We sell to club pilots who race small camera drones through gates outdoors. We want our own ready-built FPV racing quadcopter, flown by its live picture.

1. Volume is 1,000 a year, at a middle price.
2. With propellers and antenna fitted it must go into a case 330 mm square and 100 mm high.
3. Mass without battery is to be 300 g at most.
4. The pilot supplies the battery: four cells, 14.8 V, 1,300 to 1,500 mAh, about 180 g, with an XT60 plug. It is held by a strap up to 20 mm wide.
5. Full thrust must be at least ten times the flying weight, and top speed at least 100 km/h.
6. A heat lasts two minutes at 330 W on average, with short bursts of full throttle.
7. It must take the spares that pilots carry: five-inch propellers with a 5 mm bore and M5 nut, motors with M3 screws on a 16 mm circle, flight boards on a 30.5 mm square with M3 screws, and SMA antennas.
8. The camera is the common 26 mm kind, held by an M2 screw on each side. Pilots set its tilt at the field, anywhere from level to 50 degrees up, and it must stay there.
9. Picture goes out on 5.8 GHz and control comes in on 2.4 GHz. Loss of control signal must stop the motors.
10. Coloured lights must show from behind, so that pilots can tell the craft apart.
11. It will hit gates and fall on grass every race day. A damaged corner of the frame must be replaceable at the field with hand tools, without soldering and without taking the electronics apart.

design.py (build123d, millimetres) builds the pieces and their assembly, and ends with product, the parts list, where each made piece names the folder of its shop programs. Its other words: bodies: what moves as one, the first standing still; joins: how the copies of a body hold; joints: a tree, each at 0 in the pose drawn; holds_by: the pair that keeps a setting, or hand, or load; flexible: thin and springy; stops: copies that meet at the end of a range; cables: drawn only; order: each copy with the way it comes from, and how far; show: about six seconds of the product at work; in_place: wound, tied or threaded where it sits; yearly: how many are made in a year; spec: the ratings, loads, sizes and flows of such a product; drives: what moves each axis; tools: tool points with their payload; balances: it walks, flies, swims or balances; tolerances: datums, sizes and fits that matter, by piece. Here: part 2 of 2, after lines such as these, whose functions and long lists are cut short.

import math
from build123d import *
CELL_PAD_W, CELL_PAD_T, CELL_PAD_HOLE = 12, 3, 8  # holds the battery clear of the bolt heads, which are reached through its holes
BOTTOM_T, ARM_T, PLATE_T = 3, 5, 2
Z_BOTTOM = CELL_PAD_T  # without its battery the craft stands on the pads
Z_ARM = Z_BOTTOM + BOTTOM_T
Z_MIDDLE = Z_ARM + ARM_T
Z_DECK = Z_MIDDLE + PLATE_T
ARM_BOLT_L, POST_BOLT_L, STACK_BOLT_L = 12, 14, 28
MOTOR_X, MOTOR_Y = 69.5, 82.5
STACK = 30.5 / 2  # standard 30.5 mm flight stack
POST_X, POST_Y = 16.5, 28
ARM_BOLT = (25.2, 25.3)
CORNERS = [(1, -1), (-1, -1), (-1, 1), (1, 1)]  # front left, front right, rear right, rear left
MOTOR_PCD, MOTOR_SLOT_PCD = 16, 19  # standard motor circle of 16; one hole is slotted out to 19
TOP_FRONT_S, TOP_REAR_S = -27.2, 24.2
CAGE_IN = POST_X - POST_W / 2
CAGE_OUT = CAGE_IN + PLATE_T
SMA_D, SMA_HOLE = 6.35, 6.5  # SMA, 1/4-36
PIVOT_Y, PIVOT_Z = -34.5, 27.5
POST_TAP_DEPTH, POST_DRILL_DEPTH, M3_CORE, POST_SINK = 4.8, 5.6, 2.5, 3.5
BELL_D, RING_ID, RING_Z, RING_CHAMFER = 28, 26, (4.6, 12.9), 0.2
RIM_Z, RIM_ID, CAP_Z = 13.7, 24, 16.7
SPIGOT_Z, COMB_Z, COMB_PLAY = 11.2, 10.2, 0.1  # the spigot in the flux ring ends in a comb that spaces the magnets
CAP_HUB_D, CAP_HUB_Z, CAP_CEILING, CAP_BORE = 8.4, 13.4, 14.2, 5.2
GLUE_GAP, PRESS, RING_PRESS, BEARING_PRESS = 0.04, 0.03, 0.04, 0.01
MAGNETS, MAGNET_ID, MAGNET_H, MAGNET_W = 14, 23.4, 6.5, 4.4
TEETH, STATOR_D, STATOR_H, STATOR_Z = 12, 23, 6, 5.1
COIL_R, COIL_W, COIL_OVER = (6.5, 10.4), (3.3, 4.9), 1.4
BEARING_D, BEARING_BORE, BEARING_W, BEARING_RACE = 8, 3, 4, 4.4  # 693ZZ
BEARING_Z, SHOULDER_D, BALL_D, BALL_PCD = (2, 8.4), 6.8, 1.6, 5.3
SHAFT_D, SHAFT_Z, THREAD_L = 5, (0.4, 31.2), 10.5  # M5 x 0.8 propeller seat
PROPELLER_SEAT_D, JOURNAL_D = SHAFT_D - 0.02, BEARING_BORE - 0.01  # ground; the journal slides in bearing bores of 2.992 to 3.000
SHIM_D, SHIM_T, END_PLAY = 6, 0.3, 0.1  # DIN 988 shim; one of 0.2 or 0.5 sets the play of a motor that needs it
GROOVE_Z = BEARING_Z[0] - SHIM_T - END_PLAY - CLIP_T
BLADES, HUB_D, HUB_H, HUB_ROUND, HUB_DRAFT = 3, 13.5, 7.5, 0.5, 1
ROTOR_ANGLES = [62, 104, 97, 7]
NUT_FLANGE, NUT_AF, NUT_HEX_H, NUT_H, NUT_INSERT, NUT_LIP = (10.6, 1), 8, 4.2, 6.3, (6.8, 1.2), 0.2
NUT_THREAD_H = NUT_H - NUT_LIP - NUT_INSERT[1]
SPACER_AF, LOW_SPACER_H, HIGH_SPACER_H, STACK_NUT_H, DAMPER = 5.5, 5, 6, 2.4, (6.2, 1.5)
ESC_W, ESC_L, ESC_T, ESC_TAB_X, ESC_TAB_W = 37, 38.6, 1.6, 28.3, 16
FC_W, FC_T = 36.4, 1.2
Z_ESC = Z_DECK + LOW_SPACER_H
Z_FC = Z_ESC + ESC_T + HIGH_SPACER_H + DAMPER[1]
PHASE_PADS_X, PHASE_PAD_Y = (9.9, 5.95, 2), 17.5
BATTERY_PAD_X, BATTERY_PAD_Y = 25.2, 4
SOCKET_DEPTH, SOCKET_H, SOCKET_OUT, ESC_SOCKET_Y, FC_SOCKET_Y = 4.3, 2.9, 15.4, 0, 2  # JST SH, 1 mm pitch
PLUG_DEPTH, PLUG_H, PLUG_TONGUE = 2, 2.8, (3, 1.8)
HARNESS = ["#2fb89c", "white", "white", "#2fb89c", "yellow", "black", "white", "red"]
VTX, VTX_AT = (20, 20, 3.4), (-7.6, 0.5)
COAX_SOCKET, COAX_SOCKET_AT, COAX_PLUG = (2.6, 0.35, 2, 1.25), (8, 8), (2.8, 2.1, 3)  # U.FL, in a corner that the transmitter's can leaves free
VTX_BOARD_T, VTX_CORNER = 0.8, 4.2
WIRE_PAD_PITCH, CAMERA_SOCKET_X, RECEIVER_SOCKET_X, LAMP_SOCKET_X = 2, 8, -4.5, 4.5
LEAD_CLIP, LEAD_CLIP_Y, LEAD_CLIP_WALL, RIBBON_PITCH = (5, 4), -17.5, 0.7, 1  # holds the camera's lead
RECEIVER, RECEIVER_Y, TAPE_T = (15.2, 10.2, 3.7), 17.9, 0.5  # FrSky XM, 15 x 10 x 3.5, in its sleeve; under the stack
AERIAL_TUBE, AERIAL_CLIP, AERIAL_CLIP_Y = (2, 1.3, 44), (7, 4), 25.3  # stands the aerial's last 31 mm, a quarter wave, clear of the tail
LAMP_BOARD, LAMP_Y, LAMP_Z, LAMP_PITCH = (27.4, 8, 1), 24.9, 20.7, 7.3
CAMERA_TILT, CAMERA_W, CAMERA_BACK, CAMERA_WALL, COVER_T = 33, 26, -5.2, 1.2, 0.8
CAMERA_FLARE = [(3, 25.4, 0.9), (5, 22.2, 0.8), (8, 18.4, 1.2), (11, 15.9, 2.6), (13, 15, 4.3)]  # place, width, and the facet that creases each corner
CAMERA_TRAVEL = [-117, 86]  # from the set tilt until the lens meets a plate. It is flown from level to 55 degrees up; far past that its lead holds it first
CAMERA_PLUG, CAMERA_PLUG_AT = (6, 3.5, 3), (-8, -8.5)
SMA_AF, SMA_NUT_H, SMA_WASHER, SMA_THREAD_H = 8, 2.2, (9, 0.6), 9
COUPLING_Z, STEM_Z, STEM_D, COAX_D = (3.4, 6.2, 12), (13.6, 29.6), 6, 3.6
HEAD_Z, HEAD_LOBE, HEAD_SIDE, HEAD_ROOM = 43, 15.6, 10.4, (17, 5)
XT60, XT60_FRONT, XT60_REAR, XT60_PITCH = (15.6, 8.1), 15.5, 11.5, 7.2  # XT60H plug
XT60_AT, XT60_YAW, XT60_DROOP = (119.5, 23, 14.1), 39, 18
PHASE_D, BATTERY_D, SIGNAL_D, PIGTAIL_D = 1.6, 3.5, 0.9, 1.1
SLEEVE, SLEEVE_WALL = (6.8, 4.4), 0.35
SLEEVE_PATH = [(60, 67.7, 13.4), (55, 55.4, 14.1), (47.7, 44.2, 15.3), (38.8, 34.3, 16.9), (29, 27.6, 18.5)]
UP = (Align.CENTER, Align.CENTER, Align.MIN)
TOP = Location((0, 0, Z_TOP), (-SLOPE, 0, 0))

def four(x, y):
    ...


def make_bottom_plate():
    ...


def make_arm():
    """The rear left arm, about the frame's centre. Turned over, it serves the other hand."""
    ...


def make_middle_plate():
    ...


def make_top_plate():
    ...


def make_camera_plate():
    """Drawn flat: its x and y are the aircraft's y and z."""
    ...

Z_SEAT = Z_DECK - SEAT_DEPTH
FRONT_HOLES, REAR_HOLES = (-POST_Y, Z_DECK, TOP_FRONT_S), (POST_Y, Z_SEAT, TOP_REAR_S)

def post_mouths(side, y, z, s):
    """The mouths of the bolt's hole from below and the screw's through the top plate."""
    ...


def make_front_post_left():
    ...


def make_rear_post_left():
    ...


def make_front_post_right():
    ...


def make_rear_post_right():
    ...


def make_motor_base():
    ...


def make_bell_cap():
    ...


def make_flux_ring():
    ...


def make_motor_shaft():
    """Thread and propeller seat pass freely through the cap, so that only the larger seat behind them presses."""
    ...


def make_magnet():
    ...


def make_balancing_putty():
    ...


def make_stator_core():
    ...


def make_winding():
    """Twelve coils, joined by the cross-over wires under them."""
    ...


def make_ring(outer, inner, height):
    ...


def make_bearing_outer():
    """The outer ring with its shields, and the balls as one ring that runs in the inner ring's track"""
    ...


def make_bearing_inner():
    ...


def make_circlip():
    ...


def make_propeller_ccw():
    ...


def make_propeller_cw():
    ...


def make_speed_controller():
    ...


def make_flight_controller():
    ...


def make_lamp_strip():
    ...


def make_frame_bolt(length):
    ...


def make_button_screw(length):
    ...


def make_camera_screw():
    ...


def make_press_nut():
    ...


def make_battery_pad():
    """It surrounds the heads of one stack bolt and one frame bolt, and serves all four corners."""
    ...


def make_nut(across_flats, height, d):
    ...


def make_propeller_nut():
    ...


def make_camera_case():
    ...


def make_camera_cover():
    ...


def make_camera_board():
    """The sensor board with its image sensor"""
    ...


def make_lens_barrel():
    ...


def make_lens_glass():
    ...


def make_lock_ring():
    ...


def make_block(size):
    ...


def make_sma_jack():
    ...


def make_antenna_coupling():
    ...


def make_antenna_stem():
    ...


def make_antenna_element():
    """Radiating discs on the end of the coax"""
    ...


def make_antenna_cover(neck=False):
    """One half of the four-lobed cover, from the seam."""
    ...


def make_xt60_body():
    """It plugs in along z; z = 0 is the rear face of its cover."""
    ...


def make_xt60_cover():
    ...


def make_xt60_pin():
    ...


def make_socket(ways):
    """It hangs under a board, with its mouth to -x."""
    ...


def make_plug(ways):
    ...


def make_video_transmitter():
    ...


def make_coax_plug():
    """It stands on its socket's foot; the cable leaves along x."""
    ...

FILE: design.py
def make_aerial_clip():
    """A saddle on an adhesive foot, which grips the aerial's tube."""
    radius = AERIAL_TUBE[0] / 2
    with BuildPart() as clip:
        Box(*AERIAL_CLIP, LEAD_CLIP_WALL, align=UP)
        with BuildSketch(Plane.XZ), Locations((0, LEAD_CLIP_WALL + radius)):
            RectangleRounded(2 * (radius + LEAD_CLIP_WALL), 2 * (radius + LEAD_CLIP_WALL), LEAD_CLIP_WALL - 0.1)
            Circle(radius - PRESS, mode=Mode.SUBTRACT)
        extrude(amount=AERIAL_CLIP[1] / 2, both=True)
    return clip.part


def make_lead_clip():
    """A jaw, open to one side, that grips three wires on its adhesive foot."""
    with BuildPart() as clip:
        Box(*LEAD_CLIP, 2 * LEAD_CLIP_WALL + SIGNAL_D, align=UP)
        with Locations((-LEAD_CLIP_WALL - 0.2, 0, LEAD_CLIP_WALL)):
            Box(*LEAD_CLIP, SIGNAL_D, align=UP, mode=Mode.SUBTRACT)
    return clip.part


def sleeve_frames(sx, sy, count=7):
    """Planes square to a sleeve's run from the motor inward, their x level."""
    path = Edge.make_spline([Vector(sx * x, sy * y, z) for x, y, z in SLEEVE_PATH])
    return [Plane(path @ t, x_dir=(path % t).cross(Vector(0, 0, 1)), z_dir=path % t) for t in [k / (count - 1) for k in range(count)]]


def make_sleeve(hand):
    with BuildPart() as sleeve:
        for wall, mode in ((0, Mode.ADD), (SLEEVE_WALL, Mode.SUBTRACT)):
            with BuildSketch(*sleeve_frames(hand, 1)):
                SlotOverall(SLEEVE[0] - 2 * wall, SLEEVE[1] - 2 * wall)
            loft(mode=mode)
    return sleeve.part


# ---------------------------------------------------------------- Places

MOTORS = [Pos(sx * MOTOR_X, sy * MOTOR_Y, Z_MIDDLE) for sx, sy in CORNERS]
ROTORS = [motor * Rot(0, 0, angle) for motor, angle in zip(MOTORS, ROTOR_ANGLES)]
FLIP = Rot(180, 0, 0)
CAMERA = Pos(0, PIVOT_Y, PIVOT_Z) * Rot(90 - CAMERA_TILT, 0, 0)
ANTENNA = TOP * Pos(0, TOP_REAR_S, 0)
BATTERY_PLUG = Pos(*XT60_AT) * Rot(0, 0, XT60_YAW) * Rot(0, 90 + XT60_DROOP, 0) * Rot(0, 0, 90)
RECEIVER_PLACE = Pos(0, RECEIVER_Y, Z_SEAT + TAPE_T)
AERIAL = Pos(0, AERIAL_CLIP_Y - AERIAL_CLIP[1] / 2, Z_DECK + LEAD_CLIP_WALL + AERIAL_TUBE[0] / 2) * Rot(-90, 0, 0)
SOCKETS = [Pos(-SOCKET_OUT, ESC_SOCKET_Y, Z_ESC), Pos(-SOCKET_OUT, FC_SOCKET_Y, Z_FC)]
CAMERA_SOCKET, RECEIVER_SOCKET, LAMP_SOCKET = LEAD_SOCKETS = [Pos(x, end * SOCKET_OUT, Z_FC) * Rot(0, 0, -90 * end) for x, end in ((CAMERA_SOCKET_X, -1), (RECEIVER_SOCKET_X, 1), (LAMP_SOCKET_X, 1))]
TRANSMITTER = Pos(*VTX_AT, Z_FC + FC_T)
COAX_END = TRANSMITTER * Pos(*COAX_SOCKET_AT, VTX_BOARD_T + COAX_SOCKET[1])
ON_EDGE = Plane.YZ.location

if __name__ == "__main__":
    arm, camera_plate, base, cap, flux_ring, shaft = make_arm(), make_camera_plate(), make_motor_base(), make_bell_cap(), make_flux_ring(), make_motor_shaft()
    core, winding, magnet, circlip = make_stator_core(), make_winding(), make_magnet(), make_circlip()
    bearing_outer, bearing_inner = make_bearing_outer(), make_bearing_inner()
    shim, propeller_nut, nut_insert = make_ring(SHIM_D, BEARING_BORE + 0.1, SHIM_T), make_propeller_nut(), make_ring(NUT_INSERT[0], SHAFT_D, NUT_INSERT[1])
    clockwise, anticlockwise = make_propeller_cw(), make_propeller_ccw()
    arm_bolt, post_bolt, stack_bolt = make_frame_bolt(ARM_BOLT_L), make_frame_bolt(POST_BOLT_L), make_frame_bolt(STACK_BOLT_L)
    motor_screw, top_screw = make_button_screw(8), make_button_screw(6)
    press_nut, stack_nut, camera_screw = make_press_nut(), make_nut(SPACER_AF, STACK_NUT_H, 3), make_camera_screw()
    low_spacer, high_spacer, damper = make_nut(SPACER_AF, LOW_SPACER_H, 3), make_nut(SPACER_AF, HIGH_SPACER_H, 3), make_ring(DAMPER[0], 3, DAMPER[1])
    socket, plug, pin, sleeve_a, sleeve_b = make_socket(len(HARNESS)), make_plug(len(HARNESS)), make_xt60_pin(), make_sleeve(1), make_sleeve(-1)
    lead_socket, lead_plug, putty, battery_pad = make_socket(3), make_plug(3), make_balancing_putty(), make_battery_pad()
    assembly = Compound(children=[
        Pos(0, 0, Z_BOTTOM) * make_bottom_plate(),  # Bottom plate-1
        *[Pos(x, y, Z_BOTTOM - CELL_PAD_T) * battery_pad for x, y in four((STACK + POST_X) / 2, (STACK + POST_Y) / 2)],  # Battery pad
        Pos(0, 0, Z_MIDDLE) * FLIP * arm,  # Arm-1
        Pos(0, 0, Z_ARM) * Rot(0, 0, 180) * arm,  # Arm-2
        Pos(0, 0, Z_MIDDLE) * Rot(0, 180, 0) * arm,  # Arm-3
        Pos(0, 0, Z_ARM) * arm,  # Arm-4
        Pos(0, 0, Z_MIDDLE) * make_middle_plate(),  # Middle plate-1
        *[Pos(x, y, Z_DECK) * press_nut for x, y in four(*ARM_BOLT)],  # Press nut
        *[Pos(x, y, Z_BOTTOM) * FLIP * arm_bolt for x, y in four(*ARM_BOLT)],  # Arm bolt
        *[Pos(x, y, Z_BOTTOM) * FLIP * post_bolt for x, y in four(POST_X, POST_Y)],  # Frame bolt
        *[Pos(x, y, Z_BOTTOM) * FLIP * stack_bolt for x, y in four(STACK, STACK)],  # Stack bolt
        Location() * make_front_post_left(),  # Front post left-1
        Location() * make_front_post_right(),  # Front post right-1
        Location() * make_rear_post_left(),  # Rear post left-1
        Location() * make_rear_post_right(),  # Rear post right-1
        *[Pos(x, 0, 0) * ON_EDGE * camera_plate for x in (CAGE_IN, -CAGE_OUT)],  # Camera plate
        TOP * Pos(0, 0, -PLATE_T) * make_top_plate(),  # Top plate-1
        *[TOP * Pos(sx * POST_X, TOP_FRONT_S if sy < 0 else TOP_REAR_S) * top_screw for sx, sy in CORNERS],  # Top screw, thread lock
        *[motor * base for motor in MOTORS],  # Motor base
        *[motor * core for motor in MOTORS],  # Stator core
        *[motor * winding for motor in MOTORS],  # Stator winding
        *[motor * Pos(0, 0, z) * bearing_outer for motor in MOTORS for z in BEARING_Z],  # Bearing outer ring
        *[motor * Pos(0, 0, z) * bearing_inner for motor in MOTORS for z in BEARING_Z],  # Bearing inner ring
        *[motor * Rot(0, 0, a) * Pos(MOTOR_PCD / 2, 0, -ARM_T) * FLIP * motor_screw for motor, (sx, sy) in zip(MOTORS, CORNERS) for a in (90, 270, 90 - 90 * sx)],  # Motor screw, thread lock
        *[rotor * shaft for rotor in ROTORS],  # Motor shaft
        *[rotor * cap for rotor in ROTORS],  # Bell cap
        *[rotor * flux_ring for rotor in ROTORS],  # Rotor flux ring
        *[rotor * Rot(0, 0, k * 360 / MAGNETS) * magnet for rotor in ROTORS for k in range(0, MAGNETS, 2)],  # Rotor magnet north
        *[rotor * Rot(0, 0, k * 360 / MAGNETS) * magnet for rotor in ROTORS for k in range(1, MAGNETS, 2)],  # Rotor magnet south
        *[rotor * putty for rotor in ROTORS],  # Balancing putty
        *[rotor * Pos(0, 0, BEARING_Z[0] - SHIM_T) * shim for rotor in ROTORS],  # Shim
        *[rotor * Pos(0, 0, GROOVE_Z) * circlip for rotor in ROTORS],  # Circlip
        *[rotor * Pos(0, 0, CAP_Z) * clockwise for rotor in ROTORS[0::2]],  # Propeller CW
        *[rotor * Pos(0, 0, CAP_Z) * anticlockwise for rotor in ROTORS[1::2]],  # Propeller CCW
        *[rotor * Pos(0, 0, CAP_Z + HUB_H) * propeller_nut for rotor in ROTORS],  # Lock nut
        *[rotor * Pos(0, 0, CAP_Z + HUB_H + NUT_THREAD_H) * nut_insert for rotor in ROTORS],  # Lock nut insert
        *[Rot(0, 0, a) * sleeve_a for a in (180, 0)],  # Lead sleeve A
        *[Rot(0, 0, a) * sleeve_b for a in (180, 0)],  # Lead sleeve B
        *[Pos(x, y, Z_DECK) * low_spacer for x, y in four(STACK, STACK)],  # Lower spacer
        Pos(CAMERA_SOCKET_X, LEAD_CLIP_Y, Z_DECK) * make_lead_clip(),  # Lead clip-1
        Pos(0, 0, Z_ESC) * make_speed_controller(),  # Speed controller-1
        *[Pos(x, y, Z_ESC + ESC_T) * high_spacer for x, y in four(STACK, STACK)],  # Upper spacer
        *[Pos(x, y, Z_FC - DAMPER[1]) * damper for x, y in four(STACK, STACK)],  # Damping ring
        Pos(0, 0, Z_FC) * make_flight_controller(),  # Flight controller-1
        *[Pos(x, y, Z_FC + FC_T) * stack_nut for x, y in four(STACK, STACK)],  # Stack nut
        *[place * socket for place in SOCKETS],  # Harness socket
        *[place * plug for place in SOCKETS],  # Harness plug
        *[place * lead_socket for place in LEAD_SOCKETS],  # Lead socket
        *[place * lead_plug for place in LEAD_SOCKETS],  # Lead plug
        TRANSMITTER * make_video_transmitter(),  # Video transmitter-1
        COAX_END * make_coax_plug(),  # Coax plug-1
        RECEIVER_PLACE * make_block(RECEIVER),  # Receiver-1
        Pos(0, RECEIVER_Y, Z_SEAT) * make_block((*RECEIVER[:2], TAPE_T)),  # Foam tape-1
        Pos(0, AERIAL_CLIP_Y, Z_DECK) * make_aerial_clip(),  # Aerial clip-1
        AERIAL * make_ring(*AERIAL_TUBE),  # Aerial tube-1
        Pos(0, LAMP_Y, LAMP_Z) * Rot(-90, 0, 0) * make_lamp_strip(),  # Lamp strip-1
        CAMERA * make_camera_case(),  # Camera case-1
        CAMERA * make_camera_cover(),  # Camera back-1
        CAMERA * make_camera_board(),  # Camera sensor-1
        CAMERA * make_lens_barrel(),  # Lens barrel-1
        CAMERA * make_lens_glass(),  # Lens glass-1
        CAMERA * Pos(0, 0, CAMERA_FLARE[-1][0]) * make_lock_ring(),  # Lens lock ring-1
        CAMERA * Pos(*CAMERA_PLUG_AT, CAMERA_BACK + 0.5 - CAMERA_PLUG[2]) * make_block(CAMERA_PLUG),  # Camera plug-1
        *[Pos(side * CAGE_OUT, PIVOT_Y, PIVOT_Z) * Rot(0, side * 90, 0) * camera_screw for side in (1, -1)],  # Camera screw
        ANTENNA * make_sma_jack(),  # SMA jack-1
        ANTENNA * make_ring(SMA_WASHER[0], SMA_HOLE, SMA_WASHER[1]),  # SMA washer-1
        ANTENNA * Pos(0, 0, SMA_WASHER[1]) * make_nut(SMA_AF, SMA_NUT_H, SMA_D),  # SMA nut-1
        ANTENNA * make_antenna_coupling(),  # Antenna coupling-1
        ANTENNA * make_antenna_stem(),  # Antenna stem-1
        ANTENNA * Pos(0, 0, HEAD_Z - 2) * make_antenna_element(),  # Antenna element-1
        ANTENNA * Pos(0, 0, HEAD_Z) * FLIP * make_antenna_cover(neck=True),  # Antenna lower cover-1
        ANTENNA * Pos(0, 0, HEAD_Z) * make_antenna_cover(),  # Antenna upper cover-1
        BATTERY_PLUG * make_xt60_body(),  # Battery plug-1
        BATTERY_PLUG * make_xt60_cover(),  # Battery plug cover-1
        *[BATTERY_PLUG * Pos(side * XT60_PITCH / 2, 0, 0) * pin for side in (1, -1)],  # Battery plug pin
    ])


# ---------------------------------------------------------------- Product

ROTOR_NAMES = ["front left rotor", "front right rotor", "rear right rotor", "rear left rotor"]
PROPELLERS = ["Propeller CW-1", "Propeller CCW-1", "Propeller CW-2", "Propeller CCW-2"]
SLEEVES = ["Lead sleeve B-1", "Lead sleeve A-1", "Lead sleeve B-2", "Lead sleeve A-2"]
CAMERA_PARTS = [f"{name}-1" for name in ("Camera case", "Camera back", "Camera sensor", "Lens barrel", "Lens glass", "Lens lock ring", "Camera plug")]
ANTENNA_PARTS = [f"Antenna {name}-1" for name in ("coupling", "stem", "element", "lower cover", "upper cover")]
XT60_PARTS = ["Battery plug-1", "Battery plug cover-1", "Battery plug pin-1", "Battery plug pin-2"]


def copies(name, each=4, group=0):
    """The copies of a piece: all four, or those of one motor."""
    return [f"{name}-{group * each + k + 1}" for k in range(each)]


def at(place, x=0, y=0, z=0):
    return list((place * Pos(x, y, z)).position)


def way(place, x=0, y=0, z=0):
    return list(Vector(at(place, x, y, z)) - place.position)


def thread(male, d, pitch, start, end):
    return {"male": male, "d": d, "pitch": pitch, "from": list(start), "to": list(end)}


def upright(male, d, pitch, low, high):
    return thread(male, d, pitch, (0, 0, low), (0, 0, high))


def frame_bolt(length, lock=""):
    return {"bought": f"ultra-low head socket screw M3x{length}{lock}", "material": "steel", "finish": "blackened steel", "threads": [upright(True, 3, 0.5, 0, -length)]}


def post_threads(side, places):
    return [thread(False, 3, 0.5, at(mouth), at(mouth, z=POST_TAP_DEPTH + deeper)) for mouth, deeper in post_mouths(side, *places)]


def lead(d, colour, points, start, end, bodies=("frame", "frame")):
    """A wire through points, which leaves the first along start and reaches the last along end."""
    points = [Vector(p) for p in points]
    ways = [Vector(start), *[(b - p).normalized() + (p - a).normalized() for a, p, b in zip(points, points[1:], points[2:])], Vector(end)]
    owners = [bodies[0], *[bodies[1]] * (len(points) - 1)]
    return {"d": d, "finish": f"{colour} rubber", "through": [[body, list(p), list(w.normalized())] for body, p, w in zip(owners, points, ways)]}


def phase_lead(sx, sy, k):
    """From under the coils, through the sleeve, between post and stack to its pad."""
    across = (k - 1) * (PHASE_D + 0.1)
    root = Vector(sx * MOTOR_X, sy * MOTOR_Y, Z_MIDDLE + STATOR_Z - COIL_OVER - PHASE_D / 2) + Vector(-sx * (8.4 + across), -sy * (8.4 - across)) / math.sqrt(2)
    run = [plane.from_local_coords((across * sx * sy, 0, 0)) for plane in sleeve_frames(sx, sy)]
    gate, pad = Z_ESC + ESC_T + PHASE_D / 2 - k * (PHASE_D + 0.1), PHASE_PADS_X[k]
    inside = [(sx * 16, sy * 21.1, gate + 0.2), *[(sx * (pad + 4.6), sy * 20.5, Z_ESC + ESC_T + 0.6)] * (k > 0), (sx * pad, sy * PHASE_PAD_Y, Z_ESC + ESC_T + PHASE_D / 2)]
    return lead(PHASE_D, "black", [root, *run, *inside], (-sx * 0.6, -sy * 0.8, -0.05), (-sx * 0.7, -sy * 0.7, 0))


def battery_lead(side, colour, between):
    pad = (BATTERY_PAD_X, side * BATTERY_PAD_Y, Z_ESC + ESC_T + BATTERY_D / 2)
    cup = [at(BATTERY_PLUG, side * XT60_PITCH / 2, 0, z) for z in (-7, 5)]
    return lead(BATTERY_D, colour, [pad, *between, *cup], (1, 0, 0), way(BATTERY_PLUG, z=1))


def plug_pin(socket, k):
    """Where the wire k places from the middle leaves a plug."""
    return Vector(at(socket, -SOCKET_DEPTH / 2 - PLUG_DEPTH, k, -SOCKET_H / 2))


def camera_wire(k, colour):
    """From the camera's plug round a slack loop under the speed controller, through the clip and up to the flight controller."""
    start, clip, z = CAMERA_PLUG_AT[0] + 1.25 * k, CAMERA_SOCKET_X - RIBBON_PITCH * k, Z_DECK + LEAD_CLIP_WALL + SIGNAL_D / 2
    centre, radius, turn_y = (start + clip) / 2, (clip - start) / 2, LEAD_CLIP_Y + 5
    loop = [(centre - radius * math.cos(math.radians(a)), turn_y + radius * math.sin(math.radians(a)), z) for a in range(0, 181, 45)]
    points = [at(CAMERA, start, CAMERA_PLUG_AT[1], CAMERA_BACK + 0.5 - CAMERA_PLUG[2]), (start, -24, z), *loop, (clip, LEAD_CLIP_Y, z), (clip, -20.4, z + 0.3), (clip, -23.3, 17.1),
              (clip, -23, 22.7), plug_pin(CAMERA_SOCKET, k)]
    return lead(SIGNAL_D, colour, points, way(CAMERA, z=-1), (0, 1, 0.1), ("camera", "frame"))


def harness_wire(k, colour):
    low, high = (plug_pin(socket, k - (len(HARNESS) - 1) / 2) for socket in SOCKETS)
    return lead(SIGNAL_D, colour, [low, (low + high) / 2 - Vector(3.4, 0, 0), high], (-1, 0, 0.4), (1, 0, 0.4))


def receiver_wire(k, colour):
    """From the receiver's end round the speed controller's rear edge, and up to its plug."""
    start, end = Vector(at(RECEIVER_PLACE, -RECEIVER[0] / 2, k, RECEIVER[2] / 2)), plug_pin(RECEIVER_SOCKET, k)
    return lead(SIGNAL_D, colour, [start, (-11 + 1.2 * k, RECEIVER_Y + 3, start.Z), (-11.3 + k, 22.9 + 0.6 * k, 18.2), (-11, 22.5 + 1.1 * k, 23.7), (-7.8, 21.9 + 1.1 * k, 26.1), end], (-1, 0, 0), (0.2, -1, 0))


def lamp_wire(k, colour):
    """From the far end of the strip, so that the lead can be plugged in before the tail is seated."""
    start, end = Vector(-LAMP_PITCH, LAMP_Y, LAMP_Z - WIRE_PAD_PITCH * k), plug_pin(LAMP_SOCKET, k)
    return lead(SIGNAL_D, colour, [start, (-3, 22.6, LAMP_Z - 1.1 * k), (2 + 0.4 * k, 22.8, LAMP_Z - 1.1 * k), (end.X, 22.6, 23.7 - 0.4 * k), end], (0.5, -1, 0), (0, -1, 0.1))


THREE = [(-1, "red"), (0, "black"), (1, "yellow")]
FRAME_PLATE = {"material": "aluminium 7075-T6", "finish": "#2a2a2d anodised aluminium"}
RED_ALLOY = {"material": "aluminium 7075-T6", "finish": "#c42a3c anodised aluminium"}
RED_NYLON = {"material": "PA6", "finish": "#f5261f plastic"}
STATOR = "wound brushless stator 2306 2500 KV, 12 slots, 14.8 V 40 A"
CAMERA_UNIT = "FPV camera 26 mm, 600 TVL, 5 V 0.5 W"
ANTENNA_UNIT = "5.8 GHz circularly polarised antenna, SMA"
XT60_UNIT = "XT60H plug, 60 A"
NUT_UNIT = "flanged lock nut M5, aluminium with nylon insert"
MAGNET = {"material": "NdFeB", "finish": "nickel", "grams": 0.28}
MAGNET_NAME = f"arc magnet NdFeB N52SH {MAGNET_H} x {MAGNET_W} x 1.3, magnetised radially"
BEARING_UNIT = "ball bearing 693ZZ 3 x 8 x 4, clearance C3"


def magnets(k, pole):
    return copies(f"Rotor magnet {pole}", MAGNETS // 2, k)


def rotor_parts(k):
    return [*[f"{name}-{k + 1}" for name in ("Motor shaft", "Bell cap", "Rotor flux ring", "Balancing putty", "Shim", "Circlip", "Lock nut", "Lock nut insert")],
            PROPELLERS[k], *magnets(k, "north"), *magnets(k, "south"), *copies("Bearing inner ring", 2, k)]


def motor_joins(k):
    # A tighter seat would close the raceways, so retaining compound helps to hold the bearings, and the flux ring too; only the press is listed
    base, cap, ring, shaft = (f"{name}-{k + 1}" for name in ("Motor base", "Bell cap", "Rotor flux ring", "Motor shaft"))
    return [[f"Stator core-{k + 1}", base, "glue"], *[[outer, base, "press"] for outer in copies("Bearing outer ring", 2, k)], [shaft, cap, "press"], [ring, cap, "press"],
            *[[magnet, ring, "glue"] for magnet in magnets(k, "north") + magnets(k, "south")], [f"Balancing putty-{k + 1}", cap, "glue"], [f"Circlip-{k + 1}", shaft, "snap"]]


def put(names, direction=None, travel=20):
    return {"put": names, "from": list(direction), "travel": travel} if direction else {"put": names}


ABOVE, BELOW, SQUARE = (0, 0, 1), (0, 0, -1), way(TOP, z=1)


def motor_steps(k):
    n = k + 1
    outer, inner = copies("Bearing outer ring", 2, k), copies("Bearing inner ring", 2, k)
    bell = [put([f"Bell cap-{n}"]), put([f"Motor shaft-{n}"], BELOW, 25), put([f"Rotor flux ring-{n}"], BELOW), put(magnets(k, "north"), BELOW), put(magnets(k, "south"), BELOW),
            {"put": [f"Balancing putty-{n}"], "path": [way(ROTORS[k], x=-2), [0, 0, -20]]}]  # on the balancing machine
    motor = [put([f"Motor base-{n}"]), put([outer[0], inner[0]], BELOW), put([outer[1], inner[1]], ABOVE), put([f"Stator core-{n}", f"Stator winding-{n}"], ABOVE),
             {"group": f"bell {n}", "steps": bell}, put([f"@bell {n}"], ABOVE), put([f"Shim-{n}"], BELOW), put([f"Circlip-{n}"], BELOW)]
    return [{"group": f"motor {n}", "steps": motor}, put([f"@motor {n}"], ABOVE), put(copies("Motor screw, thread lock", 3, k), BELOW)]


product = {
    "name": "FPV racing quadcopter",
    "yearly": 1000,
    "balances": True,
    "pieces": {
        "Bottom plate": {"folder": "bottom_plate", **FRAME_PLATE},
        "Arm": {"folder": "arm", **FRAME_PLATE},
        "Middle plate": {"folder": "middle_plate", **FRAME_PLATE},
        "Top plate": {"folder": "top_plate", **FRAME_PLATE, "finish": "#3c3c40 anodised aluminium"},
        "Camera plate": {"folder": "camera_plate", **FRAME_PLATE},
        "Front post left": {"folder": "front_post_left", **RED_ALLOY, "threads": post_threads(1, FRONT_HOLES)},
        "Front post right": {"folder": "front_post_right", **RED_ALLOY, "threads": post_threads(-1, FRONT_HOLES)},
        "Rear post left": {"folder": "rear_post_left", **RED_ALLOY, "threads": post_threads(1, REAR_HOLES)},
        "Rear post right": {"folder": "rear_post_right", **RED_ALLOY, "threads": post_threads(-1, REAR_HOLES)},
        "Motor base": {"folder": "motor_base", **RED_ALLOY},
        "Bell cap": {"folder": "bell_cap", **RED_ALLOY},
        "Rotor flux ring": {"folder": "flux_ring", "material": "mild steel S235", "finish": "#232326 paint"},
        "Motor shaft": {"folder": "motor_shaft", "material": "stainless steel 420", "finish": "stainless steel", "threads": [upright(True, SHAFT_D, 0.8, SHAFT_Z[1] - THREAD_L, SHAFT_Z[1])]},
        "Propeller CW": {"folder": "propeller_cw", **RED_NYLON},
        "Propeller CCW": {"folder": "propeller_ccw", **RED_NYLON},
        "Speed controller": {"folder": "speed_controller", "material": "FR4", "finish": "black plastic"},
        "Flight controller": {"folder": "flight_controller", "material": "FR4", "finish": "black plastic"},
        "Lamp strip": {"folder": "lamp_strip", "material": "FR4", "finish": "black plastic"},
        "Stator core": {"bought": STATOR, "material": "electrical steel M270-35A", "finish": "#6f8f3a paint", "grams": 7.5},
        "Stator winding": {"bought": STATOR, "material": "copper", "finish": "copper", "grams": 6},
        "Rotor magnet north": {"bought": f"{MAGNET_NAME}, north pole inward, with a red dot", **MAGNET},
        "Rotor magnet south": {"bought": f"{MAGNET_NAME}, south pole inward, unmarked", **MAGNET},
        "Balancing putty": {"bought": "epoxy balancing putty", "material": "resin", "finish": "#3f7fd0 plastic"},
        "Bearing outer ring": {"bought": BEARING_UNIT, "material": "bearing steel 100Cr6", "finish": "steel", "grams": 0.6},
        "Bearing inner ring": {"bought": BEARING_UNIT, "material": "bearing steel 100Cr6", "finish": "steel", "grams": 0.2},
        "Shim": {"bought": "shim washer 3 x 6 x 0.3", "material": "brass C260", "finish": "brass"},
        "Circlip": {"bought": "circlip DIN 471 3 x 0.4", "material": "spring steel", "finish": "steel", "flexible": True},
        "Lock nut": {"bought": NUT_UNIT, "material": "aluminium 7075-T6", "finish": RED_ALLOY["finish"], "threads": [upright(False, SHAFT_D, 0.8, 0, NUT_THREAD_H)]},
        "Lock nut insert": {"bought": NUT_UNIT, "material": "PA6", "finish": "white plastic"},
        "Press nut": {"bought": "CLINCH M3", "finish": "zinc steel"},  # its knurled shank bites into the plate; drawn plain
        "Arm bolt": frame_bolt(ARM_BOLT_L, ", thread lock"),
        "Frame bolt": frame_bolt(POST_BOLT_L, ", thread lock"),
        "Stack bolt": frame_bolt(STACK_BOLT_L),  # its three nylon threads lock it
        "Motor screw, thread lock": {"bought": "ISO7380 M3x8", "finish": "blackened steel"},
        "Top screw, thread lock": {"bought": "ISO7380 M3x6", "finish": "stainless steel"},
        "Camera screw": {"bought": "socket head screw M2x5, 12.9, with nylon patch", "material": "steel", "finish": "blackened steel", "threads": [upright(True, 2, 0.4, 0, -5)]},

        "Lower spacer": {"bought": "nylon hex spacer M3 x 5, tapped through", "material": "PA6", "finish": "black plastic", "threads": [upright(False, 3, 0.5, 0, LOW_SPACER_H)]},
        "Upper spacer": {"bought": "nylon hex spacer M3 x 6, tapped through", "material": "PA6", "finish": "black plastic", "threads": [upright(False, 3, 0.5, 0, HIGH_SPACER_H)]},
        "Damping ring": {"bought": "silicone damping washer M3", "material": "silicone", "finish": "#9fb4d6 rubber"},
        "Stack nut": {"bought": "nylon hex nut M3", "material": "PA6", "finish": "black plastic", "threads": [upright(False, 3, 0.5, 0, STACK_NUT_H)]},
        "Lead sleeve A": {"bought": "braided polyester sleeve 6 mm, cut to 55", "material": "fabric", "finish": "#1b1b1d plastic", "flexible": True, "grams": 0.3},
        "Lead sleeve B": {"bought": "braided polyester sleeve 6 mm, cut to 55, laid along the other hand of arm", "material": "fabric", "finish": "#1b1b1d plastic", "flexible": True, "grams": 0.3},
        "Lead clip": {"bought": "self-adhesive nylon cable clip", "material": "PA6", "finish": "black plastic"},
        "Harness socket": {"bought": "JST SH socket, 8 ways, 1 A", "material": "PA6", "finish": "#efe8d8 plastic"},
        "Harness plug": {"bought": "JST SH plug, 8 ways, 1 A", "material": "PA6", "finish": "white plastic"},
        "Lead socket": {"bought": "JST SH socket, 3 ways, 1 A", "material": "PA6", "finish": "#efe8d8 plastic"},
        "Lead plug": {"bought": "JST SH plug, 3 ways, 1 A", "material": "PA6", "finish": "white plastic"},
        "Video transmitter": {"bought": "5.8 GHz video transmitter module with U.FL socket, 200 mW, 5 V 1.5 W", "finish": "nickel", "grams": 3},
        "Coax plug": {"bought": "U.FL plug for 1.13 mm coax", "material": "phosphor bronze", "finish": "gold"},
        "Aerial clip": {"bought": "self-adhesive nylon saddle for 2 mm tube", "material": "PA6", "finish": "black plastic"},
        "Aerial tube": {"bought": "nylon aerial tube 2 x 1.3, cut to 44", "material": "PA6", "finish": "clear"},
        "Receiver": {"bought": "FrSky XM 2.4 GHz receiver in shrink sleeve, with coax aerial, 5 V 0.1 W", "finish": "black plastic", "grams": 1},
        "Foam tape": {"bought": "double-sided foam tape", "material": "foam", "finish": "dark grey rubber"},
        "Battery pad": {"bought": "self-adhesive silicone pad, 70 Shore A, 3 mm, cut to shape", "material": "silicone", "finish": "black rubber"},
        "Camera case": {"bought": CAMERA_UNIT, "material": "ABS", "finish": "#2b2b2e plastic",  # its pivot threads are brass inserts
                        "threads": [thread(False, 2, 0.4, (side * CAGE_IN, 0, 0), (side * (CAGE_IN - 3.8), 0, 0)) for side in (1, -1)]},
        "Camera back": {"bought": CAMERA_UNIT, "material": "ABS", "finish": "black plastic"},
        "Camera sensor": {"bought": CAMERA_UNIT, "material": "FR4", "finish": "green plastic", "grams": 2.5},
        "Lens barrel": {"bought": CAMERA_UNIT, "material": "aluminium 6061-T6", "finish": "#303034 paint"},
        "Lens glass": {"bought": CAMERA_UNIT, "material": "glass", "finish": "#140d18 plastic"},
        "Lens lock ring": {"bought": CAMERA_UNIT, "material": "ABS", "finish": "black plastic"},
        "Camera plug": {"bought": CAMERA_UNIT, "material": "PA6", "finish": "white plastic"},
        "SMA jack": {"bought": "SMA bulkhead jack, right angle, on a pigtail", "material": "brass C360", "finish": "gold", "grams": 2.5, "threads": [upright(True, SMA_D, 25.4 / 36, -PLATE_T, SMA_THREAD_H)]},
        "SMA washer": {"bought": "lock washer for SMA", "material": "phosphor bronze", "finish": "gold"},
        "SMA nut": {"bought": "SMA nut 1/4-36", "material": "brass C360", "finish": "gold", "threads": [upright(False, SMA_D, 25.4 / 36, 0, SMA_NUT_H)]},
        "Antenna coupling": {"bought": ANTENNA_UNIT, "material": "brass C360", "finish": "nickel", "threads": [upright(False, SMA_D, 25.4 / 36, COUPLING_Z[0], SMA_THREAD_H)]},
        "Antenna stem": {"bought": ANTENNA_UNIT, "finish": "#2e2e30 rubber", "grams": 1.5},
        "Antenna element": {"bought": ANTENNA_UNIT, "material": "FR4", "finish": "copper"},
        "Antenna lower cover": {"bought": ANTENNA_UNIT, "material": "ABS", "finish": "#1c1c1f plastic"},
        "Antenna upper cover": {"bought": ANTENNA_UNIT, "material": "ABS", "finish": "#1c1c1f plastic"},
        "Battery plug": {"bought": XT60_UNIT, "material": "PA6", "finish": "#f7b733 plastic"},
        "Battery plug cover": {"bought": XT60_UNIT, "material": "PA6", "finish": "#565a66 plastic"},
        "Battery plug pin": {"bought": XT60_UNIT, "material": "brass C360", "finish": "gold"},
    },
    "bodies": {"frame": ["Bottom plate-1"], **{name: rotor_parts(k) for k, name in enumerate(ROTOR_NAMES)}, "camera": CAMERA_PARTS + copies("Camera screw", 2)},
    "joins": [*[join for k in range(4) for join in motor_joins(k)], *[[nut, "Middle plate-1", "press"] for nut in copies("Press nut")],
              *[[pad, "Bottom plate-1", "glue"] for pad in copies("Battery pad")],
              ["Harness socket-1", "Speed controller-1", "solder"], ["Harness socket-2", "Flight controller-1", "solder"], ["Video transmitter-1", "Flight controller-1", "solder"],
              ["Harness plug-1", "Harness socket-1", "press"], ["Harness plug-2", "Harness socket-2", "press"],  # friction locks that pull apart by hand
              *[[socket, "Flight controller-1", "solder"] for socket in copies("Lead socket", 3)], *[[f"Lead plug-{n}", f"Lead socket-{n}", "press"] for n in (1, 2, 3)],
              ["Coax plug-1", "Video transmitter-1", "press"], ["Lamp strip-1", "Rear post left-1", "glue"], ["Lamp strip-1", "Rear post right-1", "glue"],
              ["Receiver-1", "Foam tape-1", "glue"], *[[name, "Middle plate-1", "glue"] for name in ("Foam tape-1", "Lead clip-1", "Aerial clip-1")], ["Aerial tube-1", "Aerial clip-1", "press"]],
    "joints": [*[{"name": name, "type": "hinge", "on": "frame", "moves": name, "at": at(motor), "axis": [0, 0, 1]} for name, motor in zip(ROTOR_NAMES, MOTORS)],
               {"name": "camera tilt", "type": "hinge", "on": "frame", "moves": "camera", "at": at(CAMERA), "axis": [-1, 0, 0], "range": CAMERA_TRAVEL,
                "holds_by": ["Camera plate-1", "Camera case-1"]}],
    "stops": [{"joint": "camera tilt", "at": CAMERA_TRAVEL[0], "between": ["Lens lock ring-1", "Middle plate-1"]},
              {"joint": "camera tilt", "at": CAMERA_TRAVEL[1], "between": ["Lens barrel-1", "Top plate-1"]}],
    # 2500 KV gives 3.8 mN m/A: 21 A lasting, 40 A at full throttle and 27,000 rpm
    "drives": [{"joint": name, "by": [f"Stator core-{k + 1}", f"Rotor flux ring-{k + 1}"], "rated": 0.08, "peak": 0.15, "speed": 27000 * 6} for k, name in enumerate(ROTOR_NAMES)],
    "tools": [{"on": "Bottom plate-1", "at": [0, 0, Z_BOTTOM], "payload_kg": 0.18}],  # the pilot's four-cell battery, on a strap between bottom and middle plates
    # Rails: battery 14.8 V (16.8 V full) through the XT60H, 60 A lasting and 180 A in bursts, and two 14 AWG leads to the speed controller.
    #   There a shunt in the return, a TVS and fourteen 22 uF ceramic capacitors; 10 V, 45 mA, for the four gate drivers, and from it 3.3 V, 25 mA, for the processors.
    #   14.8 V, 0.5 A, goes through the harness to the flight controller; there 5 V, 2 A, from a step-down converter, and 3.3 V, 0.3 A, for processor, gyro and overlay chip.
    # Each motor: one bridge of 1.2 mOhm MOSFETs, three 20 AWG leads, 21 A lasting and 40 A peak; its throttle comes by one harness wire.
    #   Bridges, shunt and copper lose about 12 W at 84 A, and 42 W at 160 A, which empties the battery in half a minute; propeller wash cools the boards. From 100 degrees C the speed controller throttles back.
    #   There is no fuse. The shunt's signal goes by the harness to the flight controller, which takes the throttle back over 160 A, or over a mean of 60 A in half a minute.
    # Camera: 5 V, ground and video to the flight controller's front socket; the overlay chip feeds the transmitter, and a coax the SMA jack. UART4 sets its channel.
    # Receiver: 5 V, ground and inverted serial data, which a transistor turns round for UART1. Lamp strip: 5 V, ground and data. The gyro is on the flight controller.
    # Stop: the radio's arming switch, or loss of signal, cuts all four drives; pulling the XT60H isolates the battery.
    "cables": [
        *[phase_lead(sx, sy, k) for sx, sy in CORNERS for k in range(3)],
        battery_lead(1, "#f4483c", [(44, 7.5, 21.5), (63, 17, 21.3), (82, 22, 20.5), (100, 20.6, 19.1)]),
        battery_lead(-1, "#26262a", [(38, -3.4, 21.2), (59, 5, 20.7), (82.5, 14.5, 19.7), (102, 14, 18.5)]),
        *[harness_wire(k, colour) for k, colour in enumerate(HARNESS)],
        *[camera_wire(k, colour) for k, colour in THREE],
        *[receiver_wire(k, colour) for k, colour in THREE],
        *[lamp_wire(k, colour) for k, colour in THREE],
        # The roof's only lead: its loop lets the top plate lift 40 mm, to reach the plug
        lead(PIGTAIL_D, "black", [at(ANTENNA, -5, 0, -PLATE_T - 3.8), (-9.3, 18.5, 29.3), (-9.5, 9, 32.6), (-8, -2, 32.9), (-1, -7, 32.9), (6.5, -3, 32.3), (7.5, 4.5, 31.7),
                                  at(COAX_END, COAX_PLUG[2], 0, COAX_PLUG[1] - PIGTAIL_D / 2)], (-1, 0, 0), (-1, 0, 0)),
        # The receiver's aerial: coax to 8 mm past the deck, then the bare quarter wave, 13 mm under the propellers
        lead(PIGTAIL_D, "grey", [at(AERIAL, z=RECEIVER_Y + RECEIVER[1] / 2 - AERIAL.position.Y), at(AERIAL, z=AERIAL_TUBE[2] - 0.3)], (0, 1, 0), (0, 1, 0)),
    ],
    "order": [
        put(["Bottom plate-1"]), put(copies("Battery pad"), BELOW), put(copies("Arm"), ABOVE),
        {"group": "deck", "steps": [put(["Middle plate-1"]), put(copies("Press nut"), ABOVE)]}, put(["@deck"], ABOVE),
        put(copies("Arm bolt"), BELOW), put(copies("Stack bolt"), BELOW, 35), put(copies("Lower spacer"), ABOVE, 25), put(["Lead clip-1", "Aerial clip-1", "Foam tape-1"], ABOVE),
        put(["Receiver-1"], ABOVE), put(["Aerial tube-1"], (0, 1, 0)),
        *[step for k in range(4) for step in motor_steps(k)],
        {"put": SLEEVES, "in_place": "threaded"},
        {"group": "speed controller", "steps": [put(["Speed controller-1"]), put(["Harness socket-1"], BELOW)]}, put(["@speed controller"], ABOVE),
        put(copies("Upper spacer"), ABOVE), put(copies("Damping ring"), ABOVE),
        {"group": "flight controller", "steps": [put(["Flight controller-1"]), put(["Harness socket-2", *copies("Lead socket", 3)], BELOW), put(["Video transmitter-1"], ABOVE)]}, put(["@flight controller"], ABOVE),
        put(copies("Stack nut"), ABOVE), put(copies("Harness plug", 2), (-1, 0, 0), 8), put(XT60_PARTS, ABOVE),
        put(["Lead plug-1"], (0, -1, 0), 4), put(["Lead plug-2", "Lead plug-3"], (0, 1, 0), 4), put(["Coax plug-1"], ABOVE),
        # The tail is bonded in a jig and goes on as one piece. One hand holds each post down while the other drives its bolt.
        {"group": "tail", "steps": [put(["Rear post left-1"]), put(["Lamp strip-1"], (-1, 0, 0)), put(["Rear post right-1"], (-1, 0, 0))]}, put(["@tail"], ABOVE, 30),
        put(["Frame bolt-3", "Frame bolt-4"], BELOW),
        {"group": "nose", "steps": [put(CAMERA_PARTS), put(["Camera plate-1"], (1, 0, 0)), put(["Camera plate-2"], (-1, 0, 0)), put(["Camera screw-1"], (1, 0, 0)),
                                    put(["Camera screw-2"], (-1, 0, 0))]}, put(["@nose"], ABOVE, 35),
        {"put": ["Front post left-1"], "path": [[2.5, 0, 0], [0, 0, 35]]}, put(["Frame bolt-1"], BELOW),
        {"put": ["Front post right-1"], "path": [[-2.5, 0, 0], [0, 0, 35]]}, put(["Frame bolt-2"], BELOW),
        {"group": "roof", "steps": [put(["Top plate-1"]), put(["SMA jack-1"], way(TOP, z=-1)), put(["SMA washer-1"], SQUARE), put(["SMA nut-1"], SQUARE)]}, put(["@roof"], SQUARE),
        put(copies("Top screw, thread lock"), SQUARE), put(ANTENNA_PARTS, SQUARE), put(PROPELLERS, ABOVE),
        *[put([f"Lock nut-{k + 1}", f"Lock nut insert-{k + 1}"], ABOVE) for k in range(4)],
    ],
    "show": [{"move": {"camera tilt": -25}, "seconds": 0.8}, {"move": {"camera tilt": 12}, "seconds": 1},
             {"light": True, "move": {name: 360 * (-1, 1)[k % 2] for k, name in enumerate(ROTOR_NAMES)}, "seconds": 1.2},
             {"move": {name: 2880 * (-1, 1)[k % 2] for k, name in enumerate(ROTOR_NAMES)}, "seconds": 3, "steady": True}],
    "tolerances": {"Bell cap": {"features": [{"at": [0, 0, CAP_CEILING], "size": "H6"}, {"at": [(RING_ID + RING_PRESS) / 2, 0, (SPIGOT_Z + RING_Z[1]) / 2], "size": "js6"}]},
                   "Rotor flux ring": {"features": [{"at": [RING_ID / 2, 0, SPIGOT_Z], "size": "H6"}]},
                   "Motor shaft": {"features": [{"at": [d / 2, 0, z], "size": "h5"} for d, z in ((CAP_BORE + PRESS, CAP_CEILING), (JOURNAL_D, BEARING_Z[1]), (PROPELLER_SEAT_D, CAP_Z + 2))]},
                   "Motor base": {"features": [{"at": [0, 0, z + BEARING_W / 2], "size": "H6"} for z in BEARING_Z]}},
    "spec": {"grams": 300, "volts": 14.8, "watts": 330, "rpm": 27000,
             "loads": [{"on": f"Motor base-{k + 1}", "newtons": 15, "way": [0, 0, 1]} for k in range(4)]},
}
